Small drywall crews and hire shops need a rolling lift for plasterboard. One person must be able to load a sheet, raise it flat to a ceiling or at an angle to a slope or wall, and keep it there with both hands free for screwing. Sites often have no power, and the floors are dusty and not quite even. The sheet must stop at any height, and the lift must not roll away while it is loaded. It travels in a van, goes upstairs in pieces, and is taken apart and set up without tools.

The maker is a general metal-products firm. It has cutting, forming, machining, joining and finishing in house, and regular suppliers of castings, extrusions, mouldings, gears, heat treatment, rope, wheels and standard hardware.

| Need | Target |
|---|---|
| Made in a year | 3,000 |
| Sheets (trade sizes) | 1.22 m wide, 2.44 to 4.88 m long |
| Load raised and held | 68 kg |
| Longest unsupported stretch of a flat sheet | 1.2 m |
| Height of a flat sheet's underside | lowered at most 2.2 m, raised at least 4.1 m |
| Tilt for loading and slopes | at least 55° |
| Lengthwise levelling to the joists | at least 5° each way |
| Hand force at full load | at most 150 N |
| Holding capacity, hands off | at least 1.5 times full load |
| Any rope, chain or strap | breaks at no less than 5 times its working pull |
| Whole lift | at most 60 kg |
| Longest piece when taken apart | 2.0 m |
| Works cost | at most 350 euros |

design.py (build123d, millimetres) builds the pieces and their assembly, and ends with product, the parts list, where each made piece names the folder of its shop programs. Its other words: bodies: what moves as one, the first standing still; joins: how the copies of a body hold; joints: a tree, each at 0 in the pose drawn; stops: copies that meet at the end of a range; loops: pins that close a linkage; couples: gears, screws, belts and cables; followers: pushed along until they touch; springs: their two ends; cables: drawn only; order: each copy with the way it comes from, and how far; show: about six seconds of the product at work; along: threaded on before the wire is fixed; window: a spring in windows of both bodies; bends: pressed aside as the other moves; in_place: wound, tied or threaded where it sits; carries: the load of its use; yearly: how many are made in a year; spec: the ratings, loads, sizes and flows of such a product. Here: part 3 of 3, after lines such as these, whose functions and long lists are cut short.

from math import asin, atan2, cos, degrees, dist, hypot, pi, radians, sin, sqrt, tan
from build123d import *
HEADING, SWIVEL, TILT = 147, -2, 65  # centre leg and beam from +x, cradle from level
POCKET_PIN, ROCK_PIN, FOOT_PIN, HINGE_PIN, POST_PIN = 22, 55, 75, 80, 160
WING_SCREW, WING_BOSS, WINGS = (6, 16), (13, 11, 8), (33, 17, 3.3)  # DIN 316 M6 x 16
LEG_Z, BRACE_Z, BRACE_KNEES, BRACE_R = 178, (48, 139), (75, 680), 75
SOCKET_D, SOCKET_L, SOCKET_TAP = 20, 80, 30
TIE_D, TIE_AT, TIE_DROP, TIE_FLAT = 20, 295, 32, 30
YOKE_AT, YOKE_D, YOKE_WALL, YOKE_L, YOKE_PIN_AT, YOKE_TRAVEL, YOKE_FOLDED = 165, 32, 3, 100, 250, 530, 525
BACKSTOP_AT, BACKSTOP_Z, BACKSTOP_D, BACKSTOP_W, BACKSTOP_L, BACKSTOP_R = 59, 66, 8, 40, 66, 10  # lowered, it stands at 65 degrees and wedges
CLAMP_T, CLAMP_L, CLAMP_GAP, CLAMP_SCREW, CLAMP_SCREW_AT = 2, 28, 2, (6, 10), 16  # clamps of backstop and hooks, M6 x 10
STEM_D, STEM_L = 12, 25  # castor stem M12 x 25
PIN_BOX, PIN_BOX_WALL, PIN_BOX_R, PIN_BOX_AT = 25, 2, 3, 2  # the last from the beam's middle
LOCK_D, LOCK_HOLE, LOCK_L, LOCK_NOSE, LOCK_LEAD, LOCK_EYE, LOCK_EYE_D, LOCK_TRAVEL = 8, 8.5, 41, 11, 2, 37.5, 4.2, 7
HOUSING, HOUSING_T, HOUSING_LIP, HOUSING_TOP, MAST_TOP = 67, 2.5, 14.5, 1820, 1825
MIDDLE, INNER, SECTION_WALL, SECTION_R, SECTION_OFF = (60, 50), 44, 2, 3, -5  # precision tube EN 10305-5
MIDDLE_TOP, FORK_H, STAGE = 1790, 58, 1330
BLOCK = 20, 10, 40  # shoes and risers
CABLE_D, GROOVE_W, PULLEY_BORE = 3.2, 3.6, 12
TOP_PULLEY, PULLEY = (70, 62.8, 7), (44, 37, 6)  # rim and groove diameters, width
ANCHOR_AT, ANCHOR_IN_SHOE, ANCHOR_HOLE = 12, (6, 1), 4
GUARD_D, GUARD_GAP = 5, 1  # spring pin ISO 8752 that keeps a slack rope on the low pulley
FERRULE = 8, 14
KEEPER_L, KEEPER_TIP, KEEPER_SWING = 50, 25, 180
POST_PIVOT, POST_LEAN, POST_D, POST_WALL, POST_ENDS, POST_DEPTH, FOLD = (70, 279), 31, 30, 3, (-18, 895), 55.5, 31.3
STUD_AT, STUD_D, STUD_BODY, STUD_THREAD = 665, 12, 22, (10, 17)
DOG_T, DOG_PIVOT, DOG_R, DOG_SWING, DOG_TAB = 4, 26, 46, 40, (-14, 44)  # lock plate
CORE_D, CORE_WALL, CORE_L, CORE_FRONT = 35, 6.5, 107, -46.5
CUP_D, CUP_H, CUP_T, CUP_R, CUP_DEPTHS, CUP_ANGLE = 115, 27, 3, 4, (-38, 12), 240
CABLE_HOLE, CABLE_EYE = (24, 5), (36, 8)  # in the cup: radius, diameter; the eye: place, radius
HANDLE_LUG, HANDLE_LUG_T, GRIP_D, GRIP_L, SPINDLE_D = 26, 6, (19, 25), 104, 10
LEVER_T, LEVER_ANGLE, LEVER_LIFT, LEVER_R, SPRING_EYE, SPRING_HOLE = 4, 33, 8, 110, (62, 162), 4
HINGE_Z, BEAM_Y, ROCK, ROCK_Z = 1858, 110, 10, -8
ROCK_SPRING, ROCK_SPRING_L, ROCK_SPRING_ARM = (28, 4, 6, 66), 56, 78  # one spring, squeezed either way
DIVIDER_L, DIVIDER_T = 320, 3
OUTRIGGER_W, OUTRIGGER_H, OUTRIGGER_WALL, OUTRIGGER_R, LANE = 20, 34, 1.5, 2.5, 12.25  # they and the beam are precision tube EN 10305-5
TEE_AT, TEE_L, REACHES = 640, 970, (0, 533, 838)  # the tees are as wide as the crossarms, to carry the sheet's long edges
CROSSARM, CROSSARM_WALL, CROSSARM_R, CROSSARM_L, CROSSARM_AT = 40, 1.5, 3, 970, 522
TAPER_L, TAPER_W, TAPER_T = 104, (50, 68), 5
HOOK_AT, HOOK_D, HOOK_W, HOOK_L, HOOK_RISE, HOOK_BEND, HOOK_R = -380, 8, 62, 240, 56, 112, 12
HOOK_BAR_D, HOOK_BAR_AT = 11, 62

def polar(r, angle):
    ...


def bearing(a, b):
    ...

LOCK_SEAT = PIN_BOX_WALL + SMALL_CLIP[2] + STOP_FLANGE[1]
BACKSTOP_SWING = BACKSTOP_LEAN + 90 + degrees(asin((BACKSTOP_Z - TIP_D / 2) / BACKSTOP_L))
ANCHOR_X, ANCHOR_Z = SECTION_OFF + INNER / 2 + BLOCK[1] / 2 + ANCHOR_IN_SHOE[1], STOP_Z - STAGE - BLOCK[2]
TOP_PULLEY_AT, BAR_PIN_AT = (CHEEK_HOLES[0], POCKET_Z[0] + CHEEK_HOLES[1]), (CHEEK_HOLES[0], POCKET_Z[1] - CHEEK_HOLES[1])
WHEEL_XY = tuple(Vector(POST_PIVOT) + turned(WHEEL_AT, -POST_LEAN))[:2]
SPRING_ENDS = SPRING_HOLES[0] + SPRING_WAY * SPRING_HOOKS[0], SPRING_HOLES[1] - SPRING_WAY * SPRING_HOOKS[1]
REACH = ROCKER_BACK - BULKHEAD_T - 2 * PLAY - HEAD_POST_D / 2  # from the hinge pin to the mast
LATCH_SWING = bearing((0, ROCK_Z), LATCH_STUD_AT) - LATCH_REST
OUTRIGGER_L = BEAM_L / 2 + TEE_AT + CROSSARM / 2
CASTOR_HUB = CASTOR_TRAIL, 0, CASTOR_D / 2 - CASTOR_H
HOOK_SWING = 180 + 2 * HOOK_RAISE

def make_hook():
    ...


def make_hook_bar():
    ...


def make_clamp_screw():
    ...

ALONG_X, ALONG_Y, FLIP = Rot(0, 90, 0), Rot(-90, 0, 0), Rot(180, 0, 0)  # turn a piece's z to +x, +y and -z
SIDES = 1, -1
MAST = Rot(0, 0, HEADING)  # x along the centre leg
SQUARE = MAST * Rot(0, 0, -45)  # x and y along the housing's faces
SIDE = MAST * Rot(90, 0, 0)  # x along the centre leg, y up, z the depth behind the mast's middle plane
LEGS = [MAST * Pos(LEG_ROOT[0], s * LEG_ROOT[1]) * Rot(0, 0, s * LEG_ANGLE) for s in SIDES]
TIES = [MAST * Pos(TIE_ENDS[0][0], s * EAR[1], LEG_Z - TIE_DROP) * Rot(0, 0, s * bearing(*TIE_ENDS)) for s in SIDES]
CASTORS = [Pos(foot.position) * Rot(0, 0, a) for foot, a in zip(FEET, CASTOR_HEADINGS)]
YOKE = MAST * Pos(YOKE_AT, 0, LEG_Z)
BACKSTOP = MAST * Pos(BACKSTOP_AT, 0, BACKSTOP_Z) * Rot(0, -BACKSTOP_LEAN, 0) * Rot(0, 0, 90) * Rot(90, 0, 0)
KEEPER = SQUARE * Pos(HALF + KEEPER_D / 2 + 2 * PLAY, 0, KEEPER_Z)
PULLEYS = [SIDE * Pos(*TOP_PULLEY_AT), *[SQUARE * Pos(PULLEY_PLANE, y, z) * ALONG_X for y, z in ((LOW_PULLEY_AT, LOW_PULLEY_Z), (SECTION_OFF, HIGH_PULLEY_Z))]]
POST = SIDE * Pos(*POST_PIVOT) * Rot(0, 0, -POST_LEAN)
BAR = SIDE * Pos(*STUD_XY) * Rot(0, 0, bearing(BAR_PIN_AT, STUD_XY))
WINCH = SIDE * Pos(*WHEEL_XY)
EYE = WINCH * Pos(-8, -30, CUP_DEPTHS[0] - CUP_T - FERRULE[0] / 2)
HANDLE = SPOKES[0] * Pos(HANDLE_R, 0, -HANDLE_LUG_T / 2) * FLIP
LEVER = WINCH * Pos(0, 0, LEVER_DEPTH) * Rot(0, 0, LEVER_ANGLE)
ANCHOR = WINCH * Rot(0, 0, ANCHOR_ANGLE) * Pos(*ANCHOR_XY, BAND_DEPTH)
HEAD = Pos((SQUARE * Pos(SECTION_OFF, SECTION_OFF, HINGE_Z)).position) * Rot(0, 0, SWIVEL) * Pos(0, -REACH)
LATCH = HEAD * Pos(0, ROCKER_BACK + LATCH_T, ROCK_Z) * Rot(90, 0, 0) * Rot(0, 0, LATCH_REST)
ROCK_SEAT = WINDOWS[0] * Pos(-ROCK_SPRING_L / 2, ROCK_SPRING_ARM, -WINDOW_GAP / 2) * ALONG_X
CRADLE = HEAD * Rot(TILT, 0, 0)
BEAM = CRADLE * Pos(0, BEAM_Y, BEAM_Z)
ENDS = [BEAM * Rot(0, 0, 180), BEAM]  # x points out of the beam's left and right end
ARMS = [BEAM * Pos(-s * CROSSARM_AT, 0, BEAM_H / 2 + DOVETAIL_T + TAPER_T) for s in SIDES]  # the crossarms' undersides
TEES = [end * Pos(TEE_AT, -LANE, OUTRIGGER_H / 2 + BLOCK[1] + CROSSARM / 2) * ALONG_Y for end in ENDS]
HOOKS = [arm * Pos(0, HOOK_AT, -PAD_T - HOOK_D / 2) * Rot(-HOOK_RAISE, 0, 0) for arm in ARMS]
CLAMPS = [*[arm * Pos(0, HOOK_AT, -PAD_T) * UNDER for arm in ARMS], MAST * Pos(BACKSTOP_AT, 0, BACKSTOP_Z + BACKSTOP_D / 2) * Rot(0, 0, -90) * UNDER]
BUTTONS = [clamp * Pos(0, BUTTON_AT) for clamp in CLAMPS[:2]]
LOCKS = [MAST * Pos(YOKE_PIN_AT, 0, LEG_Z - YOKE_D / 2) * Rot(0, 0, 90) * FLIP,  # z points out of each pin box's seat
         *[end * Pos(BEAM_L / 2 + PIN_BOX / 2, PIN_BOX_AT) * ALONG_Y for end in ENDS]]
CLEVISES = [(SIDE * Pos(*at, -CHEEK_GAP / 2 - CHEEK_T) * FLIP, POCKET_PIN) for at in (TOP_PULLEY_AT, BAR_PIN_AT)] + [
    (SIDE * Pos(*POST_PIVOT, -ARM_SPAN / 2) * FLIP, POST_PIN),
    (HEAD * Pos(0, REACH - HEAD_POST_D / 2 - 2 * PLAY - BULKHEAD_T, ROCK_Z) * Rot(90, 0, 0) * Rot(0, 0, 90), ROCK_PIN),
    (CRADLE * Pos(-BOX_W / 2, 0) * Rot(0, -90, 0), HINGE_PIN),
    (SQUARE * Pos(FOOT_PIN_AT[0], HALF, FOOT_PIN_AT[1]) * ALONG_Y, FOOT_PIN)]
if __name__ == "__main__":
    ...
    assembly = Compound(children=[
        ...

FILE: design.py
        *[clamp * Pos(0, CLAMP_SCREW_AT, CLAMP_GAP + CLAMP_T) * make_clamp_screw() for clamp in CLAMPS],  # Clamp screw
        *[hook * make_hook() for hook in HOOKS],  # Hook
        *[hook * Pos((HOOK_D - HOOK_W) / 2, -HOOK_BAR_AT) * ALONG_X * make_hook_bar() for hook in HOOKS],  # Hook bar
    ])


X, Y, Z = Vector(1, 0, 0), Vector(0, 1, 0), Vector(0, 0, 1)
WORLD = Location()
RATED = 667  # newtons: 68 kg


def at(place, *xyz):
    return list((place * Pos(*xyz)).position)


def way(place, direction):
    return list((place * Pos(direction)).position - place.position)


def copies(name, *numbers):
    return [f"{name}-{n}" for n in numbers]


def put(names, place, *moves):
    """A step of the assembly; the moves lead from its place outward."""
    return {"put": [names] if isinstance(names, str) else names, "path": [way(place, move) for move in moves]}

def group(name, first, *steps):
    return {"group": name, "steps": [{"put": [first]}, *steps]}


def joint(name, kind, on, place, axis, span=None, **more):
    return {"name": name, "type": kind, "on": on, "moves": name, "at": at(place, 0, 0, 0), "axis": way(place, axis), **({"range": span} if span else {}), **more}


def bought(name, finish="zinc steel", material="mild steel", **more):
    return {"bought": name, "finish": finish, "material": material, **more}


def thread(male, d, pitch, start, end):
    return [{"male": male, "d": d, "pitch": pitch, "from": [0, 0, start], "to": [0, 0, end]}]


# MIG weldments: the first piece, then each further piece with what it is welded to and the way it comes into the jig
WELDMENTS = {
    "yoke": ["Yoke sleeve-1", ("Yoke plate-1", ["Yoke sleeve-1"], MAST, -30 * Z), ("Pin box-1", ["Yoke sleeve-1"], MAST, -30 * Z)],
    "hub": ["Seat plate-1", ("Tall angle-1", ["Seat plate-1"], MAST, 30 * Z), ("Short angle-1", ["Seat plate-1"], MAST, 30 * Z),
            ("Backstop ledge-1", ["Tall angle-1"], MAST, 30 * X),
            *[(f"Lug-{n}", ["Tall angle-1"], SQUARE, 30 * (Y if n < 5 else X)) for n in range(1, 9)]],
    **{f"leg {n}": [f"Leg tube-{n}", (f"Leg stud-{n}", [f"Leg tube-{n}"], leg, -30 * Z), (f"Leg strut-{n}", [f"Leg tube-{n}"], leg, -30 * Z),
                    (f"Leg brace-{n}", [f"Leg strut-{n}"], leg, -30 * Z), (f"Castor socket-{n + 1}", [f"Leg tube-{n}", f"Leg brace-{n}"], leg, 30 * X)]
       for n, leg in enumerate(LEGS, 1)},
    "housing": ["Housing front-1", ("Guide-1", ["Housing front-1"], SQUARE, -30 * Y),
                *[(name, ["Housing front-1"], MAST, 40 * X) for name in copies("Pocket cheek", 1, 2, 3, 4)],
                ("Housing back-1", ["Housing front-1"], MAST, -60 * X),  # closes the box; stitched from outside, so that no root stands in the bore
                ("Pocket plate-1", ["Housing front-1"], MAST, 90 * X),
                *[(f"Pivot arm-{n}", ["Housing back-1", "Pocket plate-1"], MAST, 40 * s * Y) for n, s in enumerate(SIDES, 1)]],
    "middle": ["Guide plate-1", ("Shoe-2", ["Guide plate-1"], SQUARE, -30 * Z),
               ("Middle section-1", ["Guide plate-1", "Shoe-2"], SQUARE, -300 * Z),  # at the ears, and by a plug weld
               ("Pulley fork-1", ["Middle section-1"], SQUARE, -30 * Z), ("Shoe-1", ["Middle section-1"], SQUARE, 30 * Y)],  # the fork's seam is dressed flush
    "inner": ["Mast socket-1", ("Mast cap-1", ["Mast socket-1"], SQUARE, 20 * Z), ("Inner section-1", ["Mast cap-1"], SQUARE, -120 * Z),
              ("Anchor shoe-1", ["Inner section-1"], SQUARE, 30 * X)],
    "post": ["Post-1", ("Post foot-1", ["Post-1"], POST, -20 * Y), ("Cross tube-1", ["Post-1"], POST, -60 * Z), ("Post gusset-1", ["Post-1", "Cross tube-1"], POST, 30 * X),
             ("Bar stud-1", ["Post-1"], POST, -40 * Z), ("Winch bracket-1", ["Post-1"], POST, 40 * Z), ("Shaft boss-1", ["Winch bracket-1"], POST, -30 * Z),
             ("Doubler-1", ["Winch bracket-1"], POST, 20 * Z), ("Shaft-1", ["Doubler-1"], POST, -30 * Z), ("Band anchor-1", ["Winch bracket-1"], POST, -30 * Z)],
    "wheel": ["Drum core-1", ("Drum cup-1", ["Drum core-1"], WINCH, -20 * Z), ("Drum cup-2", ["Drum core-1"], WINCH, 60 * Z), ("Brake hub-1", ["Drum cup-2"], WINCH, 60 * Z),
              *[(name, ["Drum cup-1"], WINCH, -30 * Z) for name in ("Handle spoke-1", "Spoke-1", "Spoke-2")],
              ("Handle lug-1", ["Handle spoke-1"], WINCH, -30 * Z), ("Rim-1", ["Spoke-1", "Spoke-2", "Handle lug-1"], WINCH, -30 * Z)],
    "brake": ["Brake lever-1", ("Lever stud-1", ["Brake lever-1"], WINCH, -20 * Z), ("Brake rod-1", ["Brake lever-1"], WINCH, -20 * Z)],
    "swivel": ["Head post-1", ("Head collar-1", ["Head post-1"], HEAD, 50 * Z), ("Collar window-1", ["Head collar-1"], HEAD, 20 * Z)],  # the window is welded from behind
    "rock": ["Rocker-1", *[(name, ["Rocker-1"], HEAD, -50 * Z) for name in copies("Bulkhead", 1, 2)],
             ("Rocker window-1", ["Rocker-1"], HEAD, 20 * Y)],  # from outside; the latch's slot stays clear
    "tilt": ["Beam-1", ("Pivot box-1", ["Beam-1"], BEAM, -30 * Z), ("Box front-1", ["Pivot box-1"], BEAM, -30 * Y), ("Peg-2", ["Beam-1"], BEAM, 30 * Y),
             *[row for n, end in enumerate(ENDS, 1) for row in (
                 (f"Beam gusset-{3 - n}", ["Beam-1", "Pivot box-1"], BEAM, -90 * Z), (f"Divider-{n}", ["Beam-1"], end, (DIVIDER_L + 10) * X),
                 (f"Pin box-{n + 1}", ["Beam-1"], end, 30 * X), (f"Taper socket-{n}", ["Beam-1"], BEAM, 30 * Z))]],
    **{f"outrigger {n}": [f"Outrigger-{n}", (f"Riser-{n}", [f"Outrigger-{n}"], BEAM, 30 * Z), (f"Tee-{n}", [f"Riser-{n}"], BEAM, 30 * Z)] for n in (1, 2)},
    **{f"crossarm {n}": [f"Crossarm-{n}", *[(f"{name}-{n}", [f"Crossarm-{n}"], BEAM, -30 * Z) for name in ("Taper plate", "Hook pad")]] for n in (1, 2)},
    **{f"hook {n}": [f"Hook-{n}", (f"Hook bar-{n}", [f"Hook-{n}"], BEAM, 30 * Z)] for n in (1, 2)},
}


def welded(name, *steps):
    first, *rows = WELDMENTS[name]
    return group(name, first, *[put(copy, place, move) for copy, _, place, move in rows], *steps)


def members(name):
    first, *rows = WELDMENTS[name]
    return [first] + [row[0] for row in rows]


def lock_steps(n):
    lock = LOCKS[n - 1]
    return [group(f"spring {n}", f"Stop sleeve-{n}", put(f"Lock spring-{n}", lock, 25 * Z)),
            put(f"@spring {n}", lock, 30 * Y), put(f"Lock pin-{n}", lock, 45 * Z), put(f"Small clip-{n}", lock, -25 * Y)]


def pin_steps(name, n, *washers):
    place, length = CLEVISES[n - 1]
    return [put(name, place, (length + 90) * Z), *[put(washer, place, -20 * Z) for washer in washers], put(f"Split pin-{n}", place, 25 * Y)]


RED, STEEL, STRONG = "#c8202c paint", "mild steel S235", "structural steel S355"
CASTOR = "swivel castor 100 x 25, M12 x 25 stem, side brake, 80 kg"
HANDLE_UNIT = "revolving handle 25 x 104, M10 x 20"
DRY_BUSH = "mild steel strip with sintered bronze and PTFE lining"
MADE = {
    **{name: (STEEL, RED) for name in sorted({copy.rsplit("-", 1)[0] for weldment in WELDMENTS for copy in members(weldment)})},
    **{name: (STEEL, RED) for name in ("Tie rod", "Tie arm", "Yoke ring", "Backstop", "Hook clip", "Latch")},
    **{name: (STRONG, RED) for name in ("Tall angle", "Slide tube", "Castor socket", "Leg tube", "Leg brace", "Leg stud", "Pivot arm", "Pocket plate", "Pulley fork", "Mast socket", "Retaining hook",
                                        "Post", "Slide bar", "Lock plate", "Winch bracket", "Doubler", "Shaft boss", "Drum cup", "Spoke", "Handle spoke", "Brake lever", "Brake rod",
                                        "Bulkhead", "Outrigger", "Hook", "Hook clamp", "Hook button", "Backstop clamp")},
    **{name: (STRONG, "zinc steel") for name in ("High axle", "Low axle")},
    "Shaft": ("case-hardening steel 16MnCr5", RED),
    **{name: ("steel C45", "zinc steel") for name in ("Lock pin", "Stop sleeve", "Top pulley", "Pulley")},
    **{name: ("spring steel", "blackened steel") for name in ("Lock spring", "Brake spring", "Rock spring")},
    **{name: ("stainless spring steel 301", "stainless steel") for name in ("Spring tab", "Brake band")},
}
WORDS = {"Castor socket": {"threads": thread(False, STEM_D, 1.75, 0, SOCKET_TAP)},
         "Yoke ring": {"set": True},
         **dict.fromkeys(("Bar stud", "Shaft"), {"threads": thread(True, STUD_THREAD[0], 1.5, 0, STUD_THREAD[1])}),
         **dict.fromkeys(("Spring tab", "Brake band"), {"flexible": True})}
DRUM_R = (CORE_D + CABLE_D) / 2
DRUM_PITCH = radians(DRUM_R)  # mm of cable for a degree of the wheel


def wrap(body, place, r, angles, lead=0):
    """The cable on a circle about a frame's z."""
    sense = 1 if angles[-1] > angles[0] else -1
    return [[body, at(place, *polar(r, a), lead * sense * (a - angles[0]) / 360), way(place, Vector(*polar(sense, a + 90)))] for a in angles]


# 7 x 19 wire rope: from its eye in the front cup, round the drum, over the three pulleys, to the foot of the inner section
TOP_R, PULLEY_R = (TOP_PULLEY[1] + CABLE_D) / 2, (PULLEY[1] + CABLE_D) / 2
LEAVES = round(bearing(WHEEL_XY, TOP_PULLEY_AT) + 90 - degrees(asin((TOP_R + DRUM_R) / dist(WHEEL_XY, TOP_PULLEY_AT))))
CABLE = [["wheel", at(EYE, FERRULE[1], 0, 0), way(EYE, X)], *wrap("wheel", EYE * Pos(CABLE_EYE[0], 0), CABLE_EYE[1], (-110, 0, 110)),
         ["wheel", at(EYE, FERRULE[1], 0, 0), way(EYE, -X)], ["wheel", at(EYE, 0, 0, 0), way(EYE, -X)],
         ["wheel", at(WINCH, *polar(CABLE_HOLE[0], CUP_ANGLE), CUP_DEPTHS[0]), way(WINCH, Z)],
         *wrap("wheel", WINCH * Pos(0, 0, CUP_DEPTHS[0] + CABLE_D), DRUM_R, range(LEAVES + 1080, LEAVES, -60), CABLE_D),
         *wrap("post", WINCH * Pos(0, 0, CUP_DEPTHS[0] + 4 * CABLE_D), DRUM_R, (LEAVES + 10, LEAVES)),
         *wrap("frame", PULLEYS[0], TOP_R, (LEAVES - 180, 90, 135, 180)),
         *wrap("middle", PULLEYS[1], PULLEY_R, (90, 0, -90)), *wrap("middle", PULLEYS[2], PULLEY_R, (270, 180, 90)),
         *[["inner", at(SQUARE, ANCHOR_X, ANCHOR_AT, z), list(-Z)] for z in (ANCHOR_Z + BLOCK[2], ANCHOR_Z - FERRULE[1])]]

product = {
    "name": "Drywall panel lift",
    "yearly": 3000,
    "pieces": {
        **{name: {"folder": "block" if name in ("Shoe", "Riser") else name.lower().replace(" ", "_"), "material": material, "finish": finish, **WORDS.get(name, {})}
           for name, (material, finish) in MADE.items()},
        "Castor head": bought(CASTOR, grams=70, threads=thread(True, STEM_D, 1.75, 0, STEM_L)),
        "Castor fork": bought(CASTOR, grams=190),
        "Castor wheel": bought(CASTOR, "black rubber", "rubber", grams=200),
        "Handle spindle": bought(HANDLE_UNIT, grams=85, threads=thread(True, SPINDLE_D, 1.5, 0, -20)),
        "Handle grip": bought(HANDLE_UNIT, "black plastic", "PP", grams=35),
        **{name: bought(f"clevis pin ISO2341 B 10 x {length}, 3.2 mm cross hole, zinc-plated", material="free-cutting steel")
           for name, length in (("Pocket pin", POCKET_PIN), ("Rock pin", ROCK_PIN), ("Foot pin", FOOT_PIN), ("Hinge pin", HINGE_PIN))},
        "Post pin": bought(f"long clevis pin 10 x {POST_PIN}, head and 3.2 mm cross hole as ISO2341 B, zinc-plated", material="free-cutting steel"),
        "Guard pin": bought(f"slotted spring pin ISO 8752 {GUARD_D} x {MIDDLE[0]}, heavy duty", "blackened steel", "spring steel", grams=5.5),
        "Split pin": bought("split pin ISO1234 3.2 x 20, opened", set=True),
        "Leg rivet": {"bought": "RIVET 8x13", "finish": RED}, "Tie rivet": {"bought": "RIVET 8x8", "finish": RED},  # touched up after setting
        "Lock rivet": {"bought": "RIVET 8x10"},
        "Blind rivet": bought("blind rivet ISO15979 4 x 6", set=True),
        "Small clip": {"bought": "DIN6799 6"}, "Axle clip": {"bought": "DIN6799 8"},
        "Stud washer": {"bought": "ISO7089 M8"}, "Wave washer": {"bought": "DIN137 M10"},
        "Pin washer": bought("shim washer DIN 988 10 x 16 x 1, zinc steel", grams=1),
        "Wing screw": bought("wing screw M6 x 16, DIN 316, zinc steel", grams=14.2, threads=thread(True, WING_SCREW[0], 1, -WING_SCREW[1], 0)),
        "Lock nut": {"bought": "ISO7040 M10"},
        "Clamp screw": {"bought": "ISO4017 M6x10"}, "Band screw": {"bought": "ISO7380 M4x8"},  # these and the castor stems are fitted with thread locker
        "Washer": bought("large or penny washer ISO7093 M10, 30 x 2.5, zinc steel", grams=12),
        "Pull ring": bought("split ring 25, nickel-plated", "nickel", "spring steel"),
        "Pulley bush": bought("wrapped composite bush 10 x 12 x 6", material=DRY_BUSH, grams=1.5),
        "Drum bush": bought("flanged composite bush 20 x 23 x 16.5, flange 30", "tin-plated steel", DRY_BUSH, grams=15.8),  # no oil beside the brake
        "Brake lining": bought("flexible moulded brake lining 20 x 3 from the roll, friction 0.4", "dark grey rubber", "rubber-bonded friction material", grams=28),
        "Ferrule": bought("swaged steel stop for 3.2 mm wire rope, full rope strength", grams=4),  # swaged on the rope, which holds it
        "End cap": bought("push-on cap for 40 x 40 square tube", "black plastic", "TPE", grams=16),
        "Post cap": bought("push-on cap for 30 mm round tube", "black plastic", "TPE", grams=8),
        "Tip": bought("push-on tip for 8 mm rod", "black plastic", "TPE", grams=2),
    },

    "bodies": {
        "frame": members("hub") + members("housing"),
        "yoke": members("yoke") + copies("Tie rivet", 1, 2) + ["Lock spring-1"],
        "pin 1": ["Lock pin-1", "Small clip-1", "Stop sleeve-1", "Yoke ring-1"],
        **{f"castor {n}": [f"Castor fork-{n}"] for n in (1, 2, 3)},
        **{f"roller {n}": [f"Castor wheel-{n}"] for n in (1, 2, 3)},
        "backstop": ["Backstop-1", "Tip-1", "Tip-2"],
        "keeper": ["Retaining hook-1"],
        "middle": members("middle") + ["Low axle-1", "High axle-1", "Guard pin-1"] + copies("Axle clip", 1, 2, 3),
        "inner": members("inner") + ["Ferrule-1"],
        "top pulley": ["Top pulley-1", "Pulley bush-1"], "low pulley": ["Pulley-1", "Pulley bush-2"], "high pulley": ["Pulley-2", "Pulley bush-3"],
        "post": members("post") + ["Post cap-1", "Washer-1", "Washer-2", "Lock nut-1", "Lock nut-2", "Band screw-1", "Band screw-2", "Brake band-1", "Brake lining-1", "Brake spring-1"],
        "bar": ["Slide bar-1", "Lock rivet-1"],
        "lock": ["Lock plate-1"],
        "wheel": members("wheel") + ["Drum bush-1", "Drum bush-2", "Handle spindle-1", "Lock nut-3", "Ferrule-2"],
        "handle": ["Handle grip-1"],
        "brake": members("brake") + ["Tip-3"],
        "swivel": members("swivel") + ["Rock spring-1"],
        "rock": members("rock") + ["Rock pin-1", "Split pin-4", "Wave washer-1"],
        "latch": ["Latch-1"],
        "tilt": members("tilt") + members("crossarm 1") + members("crossarm 2") + ["Hinge pin-1", "Split pin-5"] + copies("End cap", 5, 6, 7, 8) + copies("Blind rivet", 1, 2, 3, 4)
        + copies("Lock spring", 2, 3) + [f"{name}-{n}" for name in ("Spring tab", "Hook clamp", "Clamp screw", "Wing screw") for n in (1, 2)],
        **{body: names for n in (1, 2) for body, names in (
            (f"leg {n}", members(f"leg {n}") + [f"Castor head-{n + 1}", f"Stud washer-{n}", f"Small clip-{n + 3}"]),
            (f"tie {n}", [f"Tie arm-{n}"]),
            (f"outrigger {n}", members(f"outrigger {n}") + copies("End cap", 2 * n - 1, 2 * n)),
            (f"pin {n + 1}", [f"Lock pin-{n + 1}", f"Small clip-{n + 1}", f"Stop sleeve-{n + 1}", f"Pull ring-{n}"]),
            (f"button {n}", [f"Hook button-{n}"]),
            (f"hook {n}", members(f"hook {n}")))},
    },
    "joins": [
        *[[copy, other, "weld"] for _, *rows in WELDMENTS.values() for copy, others, *_ in rows for other in others],
        *[[a, b, "weld"] for a, b in (("Slide tube-1", "Tall angle-1"), ("Tie rod-1", "Tall angle-1"), ("Castor socket-1", "Slide tube-1"), ("Castor socket-1", "Tie rod-1"),
                                      ("Peg-1", "Slide tube-1"), ("Hook clip-1", "Housing front-1"))],
        ["Housing back-1", "Seat plate-1", "rests"],
        ["Yoke ring-1", "Lock pin-1", "stake"],
        *[[a, b, "press"] for a, b in (
            ("Tip-1", "Backstop-1"), ("Tip-2", "Backstop-1"), ("Tip-3", "Brake rod-1"), ("Post cap-1", "Post-1"), ("Guard pin-1", "Pulley fork-1"),
            ("Pulley bush-1", "Top pulley-1"), ("Pulley bush-2", "Pulley-1"), ("Pulley bush-3", "Pulley-2"), ("Drum bush-1", "Drum core-1"), ("Drum bush-2", "Drum core-1"),
            *zip(copies("End cap", *range(1, 9)), copies("Tee", 1, 1, 2, 2) + copies("Crossarm", 1, 1, 2, 2)))],
        *[[f"Pull ring-{n}", f"Lock pin-{n + 1}", "linked"] for n in (1, 2)],
        *[[f"Spring tab-{n}", f"Taper socket-{n}", "snap"] for n in (1, 2)],
        ["Brake lining-1", "Brake band-1", "glue"],
    ],
    "joints": [
        joint("yoke", "slide", "frame", YOKE, X, [0, YOKE_TRAVEL], after={"pin 1": LOCK_TRAVEL}, holds_by=["Lock pin-1", "Slide tube-1"]),  # folded with the mast taken off
        *[joint(f"pin {n}", "slide", on, lock, Z, [0, LOCK_TRAVEL]) for n, (on, lock) in enumerate(zip(("yoke", "tilt", "tilt"), LOCKS), 1)],
        *[joint(f"leg {n}", "hinge", "frame", leg * Pos(0, 0, LEG_Z), Z) for n, leg in enumerate(LEGS, 1)],
        *[joint(f"tie {n}", "hinge", "yoke", tie, Z) for n, tie in enumerate(TIES, 1)],
        *[joint(f"castor {n}", "hinge", on, castor, Z) for n, (on, castor) in enumerate(zip(("frame", "leg 1", "leg 2"), CASTORS), 1)],
        *[joint(f"roller {n}", "hinge", f"castor {n}", castor * Pos(CASTOR_HUB), Y) for n, castor in enumerate(CASTORS, 1)],
        joint("backstop", "hinge", "frame", MAST * Pos(BACKSTOP_AT, 0, BACKSTOP_Z), Y, [0, BACKSTOP_SWING], holds_by=["Backstop clamp-1", "Backstop-1"]),
        joint("keeper", "hinge", "frame", KEEPER, -Y, [0, KEEPER_SWING], holds_by="hand"),
        joint("middle", "slide", "frame", SQUARE * Pos(0, SECTION_OFF, MIDDLE_TOP), Z, [0, STAGE]),
        joint("inner", "slide", "frame", SQUARE * Pos(SECTION_OFF, SECTION_OFF, MIDDLE_TOP), Z, [0, 2 * STAGE]),  # it slides in the middle section
        *[joint(f"{name} pulley", "hinge", on, place, Z) for name, on, place in zip(("top", "low", "high"), ("frame", "middle", "middle"), PULLEYS)],
        joint("post", "hinge", "frame", POST, Z, [0, FOLD], after={"lock": DOG_SWING}, holds_by=["Lock plate-1", "Bar stud-1"]),
        joint("bar", "hinge", "frame", SIDE * Pos(*BAR_PIN_AT), Z),
        joint("lock", "hinge", "bar", BAR * Pos(DOG_PIVOT, 0), -Z, [0, DOG_SWING], holds_by="hand"),
        joint("wheel", "hinge", "post", WINCH, Z, [0, 2 * STAGE / DRUM_PITCH], holds_by=["Brake lining-1", "Brake hub-1"]),  # it runs back only with the brake arm raised
        joint("handle", "hinge", "wheel", HANDLE, Z),
        joint("brake", "hinge", "post", LEVER, Z, [0, LEVER_LIFT]),
        joint("swivel", "hinge", "inner", HEAD * Pos(0, REACH), Z, lifts_off=True),
        joint("rock", "hinge", "swivel", HEAD * Pos(0, REACH, ROCK_Z), Y, [-ROCK, ROCK]),
        joint("tilt", "hinge", "rock", HEAD, X, [-TILT, 0]),
        joint("latch", "hinge", "rock", LATCH, Z, [0, LATCH_SWING], after={"tilt": -TILT}, holds_by=["Wave washer-1", "Latch-1"]),
        *[joint(f"outrigger {n}", "slide", "tilt", end * Pos(0, -LANE), X, [0, REACHES[-1]], after={f"pin {n + 1}": LOCK_TRAVEL}, comes_out=True,
                holds_by=[f"Lock pin-{n + 1}", f"Outrigger-{n}"]) for n, end in enumerate(ENDS, 1)],
        *[joint(f"button {n}", "hinge", "tilt", button, Z, holds_by=[f"Wing screw-{n}", f"Hook button-{n}"]) for n, button in enumerate(BUTTONS, 1)],
        *[joint(f"hook {n}", "hinge", "tilt", hook, X, [0, HOOK_SWING], after={f"button {n}": 90}, holds_by=[f"Hook clamp-{n}", f"Hook-{n}"]) for n, hook in enumerate(HOOKS, 1)],
    ],
    "stops": [{"joint": name, "at": value, "between": [a, b]} for name, value, a, b in (
        ("yoke", 0, "Yoke sleeve-1", "Peg-1"), ("middle", 0, "Pulley fork-1", "Foot pin-1"), ("middle", STAGE, "Shoe-1", "Guide-1"),
        ("inner", 0, "Inner section-1", "Low axle-1"), *[(f"pin {n}", LOCK_TRAVEL, f"Stop sleeve-{n}", f"Pin box-{n}") for n in (1, 2, 3)],
        ("tilt", 0, "Box front-1", "Rocker-1"), ("tilt", -TILT, "Pivot box-1", "Rocker-1"))],
    "loops": [*[{"between": [f"tie {n}", f"leg {n}"], "at": at(leg, TIE_AT, 0, LEG_Z - TIE_DROP), "axis": list(Z)} for n, leg in enumerate(LEGS, 1)],
              {"between": ["bar", "post"], "type": "slot", "at": at(BAR, 0, 0, 0), "axis": way(BAR, Z), "along": way(BAR, X)}],
    "couples": [{"follows": "inner", "drive": "wheel", "ratio": DRUM_PITCH, "cable": True, "drum": "Drum core-1"}],  # the last 1,150 mm wind on a second layer, 15 % faster
    "followers": [{"joint": "middle", "between": ["Shoe-2", "Anchor shoe-1"], "toward": -1}],
    "bends": [["Brake band-1", "Lever stud-1"]],
    "cables": [{"d": CABLE_D, "finish": "zinc steel", "through": CABLE}],
    "springs": [
        *[{"copy": f"Lock spring-{n}", "from": [on, at(lock, 0, 0, PIN_BOX - PIN_BOX_WALL)], "to": [f"pin {n}", at(lock, 0, 0, LOCK_SEAT)]}
          for n, (on, lock) in enumerate(zip(("yoke", "tilt", "tilt"), LOCKS), 1)],
        {"copy": "Rock spring-1", "from": ["swivel", at(ROCK_SEAT, 0, 0, 0)], "to": ["rock", at(ROCK_SEAT, 0, 0, ROCK_SPRING_L)], "window": True},
        {"copy": "Brake spring-1", "from": ["brake", at(WINCH, SPRING_ENDS[0])], "to": ["post", at(WINCH, SPRING_ENDS[1])]},
    ],
    "order": [  # each weldment is powder-coated after its last weld; the yoke and the retaining hook, which welds trap, are coated in place, worked free and greased
        welded("yoke"), group("centre leg", "Slide tube-1", put("@yoke", MAST, -(YOKE_AT + YOKE_L) * X), put("Peg-1", MAST, -20 * Z)),
        welded("hub", put("@centre leg", MAST, 30 * X), put("Tie rod-1", MAST, 30 * X), put("Castor socket-1", MAST, 30 * X)),
        {"put": ["@hub"]}, *lock_steps(1), put("Yoke ring-1", MAST, 50 * Y),
        group("backstop", "Backstop-1", put(copies("Tip", 1, 2), BACKSTOP, 30 * Y)),
        put("@backstop", MAST, 50 * X), put("Backstop clamp-1", MAST, -9 * Z, 35 * X, 60 * Y), put("Clamp screw-3", MAST, -11 * Z, 50 * Y),
        *[step for n, leg in enumerate(LEGS, 1) for step in (
            welded(f"leg {n}"), put(f"@leg {n}", leg, 50 * X), put(copies("Leg rivet", 2 * n - 1, 2 * n), leg, 20 * Z),
            put(f"Tie arm-{n}", leg, -20 * Z), put(f"Tie rivet-{n}", leg, 20 * Z), put(f"Stud washer-{n}", leg, -20 * Z), put(f"Small clip-{n + 3}", leg, -20 * X))],
        *[put([f"Castor {part}-{n}" for part in ("head", "fork", "wheel")], WORLD, -40 * Z) for n in (1, 2, 3)],
        *[group(f"sheave {n}", name, put(f"Pulley bush-{n}", place, 15 * Z)) for n, (name, place) in enumerate(zip(("Top pulley-1", "Pulley-1", "Pulley-2"), PULLEYS), 1)],
        welded("inner", put("Ferrule-1", SQUARE, -20 * Z)),  # the rope is reeved as the pulleys go in, and swaged at the drum last
        welded("middle", put("@sheave 3", SQUARE, 60 * Z), put("High axle-1", SQUARE, 20 * X), put("Axle clip-3", SQUARE, 45 * Z), put("@inner", SQUARE, -MAST_TOP * Z),
               put("@sheave 2", SQUARE, -60 * Z), put("Low axle-1", SQUARE, 70 * X), put(copies("Axle clip", 1, 2), SQUARE, -50 * Z), put("Guard pin-1", SQUARE, 70 * X)),
        welded("brake", put("Tip-3", LEVER, 30 * X)),
        group("band", "Brake band-1", put("Brake lining-1", WINCH, -30 * Z)),
        welded("wheel", put("Drum bush-1", WINCH, -50 * Z), put("Drum bush-2", WINCH, 30 * Z), put("Ferrule-2", WINCH, -40 * Z),
               put(["Handle spindle-1", "Handle grip-1"], WINCH, -30 * Z), put("Lock nut-3", WINCH, 30 * Z)),
        group("bar", "Slide bar-1", put("Lock plate-1", BAR, -20 * Z), put("Lock rivet-1", BAR, 20 * Z)),
        welded("post", put("Post cap-1", POST, 40 * Y), put("@bar", BAR, -40 * Z), put("Washer-1", BAR, -30 * Z), put("Lock nut-1", BAR, -30 * Z),
               put("@brake", WINCH, -140 * Z), put("@band", WINCH, -120 * Z), put(copies("Band screw", 1, 2), ANCHOR, -12 * X), put("Brake spring-1", WINCH, -40 * Z),
               put("@wheel", WINCH, -140 * Z), put("Washer-2", WINCH, -30 * Z), put("Lock nut-2", WINCH, -30 * Z)),
        welded("housing", put("Retaining hook-1", SQUARE, 20 * X), put("Hook clip-1", SQUARE, 20 * X), put("@middle", SQUARE, -MAST_TOP * Z), *pin_steps("Foot pin-1", 6, "Pin washer-2"),
               put("@sheave 1", MAST, 90 * X), *pin_steps("Pocket pin-1", 1), put("@post", MAST, 80 * X), *pin_steps("Pocket pin-2", 2), *pin_steps("Post pin-1", 3, "Pin washer-1")),
        put("@housing", MAST, 35 * Z, -150 * X),
        welded("rock"),
        *[welded(f"outrigger {n}", put(f"End cap-{2 * n - 1}", tee, 40 * Z), put(f"End cap-{2 * n}", tee, -40 * Z)) for n, tee in enumerate(TEES, 1)],
        welded("tilt", *[step for n, end in enumerate(ENDS, 1) for step in (
            put(f"@outrigger {n}", end, OUTRIGGER_L * X), *lock_steps(n + 1), {"put": [f"Pull ring-{n}"], "in_place": "opened"})]),
        welded("swivel", put("@rock", HEAD, 130 * Z), put("Latch-1", HEAD, 130 * Z), put("Wave washer-1", HEAD, 130 * Z), *pin_steps("Rock pin-1", 4),
               put("Rock spring-1", HEAD, 30 * Y), put("@tilt", CRADLE, 80 * Z), *pin_steps("Hinge pin-1", 5)),
        put("@swivel", WORLD, 130 * Z),
        *[step for n, arm in enumerate(ARMS, 1) for step in (
            welded(f"hook {n}"),
            welded(f"crossarm {n}", put(f"Spring tab-{n}", arm, -20 * Z), put(copies("Blind rivet", 2 * n - 1, 2 * n), arm, -20 * Z), put(f"@hook {n}", arm, -30 * Z),
                   put(f"Hook clamp-{n}", arm, -20 * Z), put(f"Clamp screw-{n}", arm, -20 * Z), put(f"Hook button-{n}", arm, -20 * Z), put(f"Wing screw-{n}", arm, -20 * Z),
                   put(f"End cap-{2 * n + 3}", arm, 40 * Y), put(f"End cap-{2 * n + 4}", arm, -40 * Y)),
            put(f"@crossarm {n}", arm, (TAPER_L + 10) * Y, 40 * Z))],
    ],
    "show": [{"move": {"pin 2": LOCK_TRAVEL, "pin 3": LOCK_TRAVEL}, "seconds": 0.2}, {"move": {"outrigger 1": REACHES[1], "outrigger 2": REACHES[1]}, "seconds": 0.7},
             {"move": {"pin 2": 0, "pin 3": 0}, "seconds": 0.2}, {"move": {"tilt": -TILT}, "seconds": 1},
             {"move": {"latch": LATCH_SWING, "button 1": 90, "button 2": 90}, "seconds": 0.4},
             {"move": {"wheel": 2 * STAGE / DRUM_PITCH}, "seconds": 4, "steady": True}],
    "carries": [{"on": copies("Hook", 1, 2), "newtons": RATED}],  # tilted, the sheet also leans on the crossarms; level, it lies on them and the tees
    "spec": {"work": [{"drive": "wheel", "by": "arm", "out": "inner", "travel": 2 * STAGE, "newtons": RATED}],
             "loads": [{"on": f"Crossarm-{n}", "newtons": RATED / 2, "way": list(-Z), "at": at(arm, 0, 0, CROSSARM)} for n, arm in enumerate(ARMS, 1)]},
}
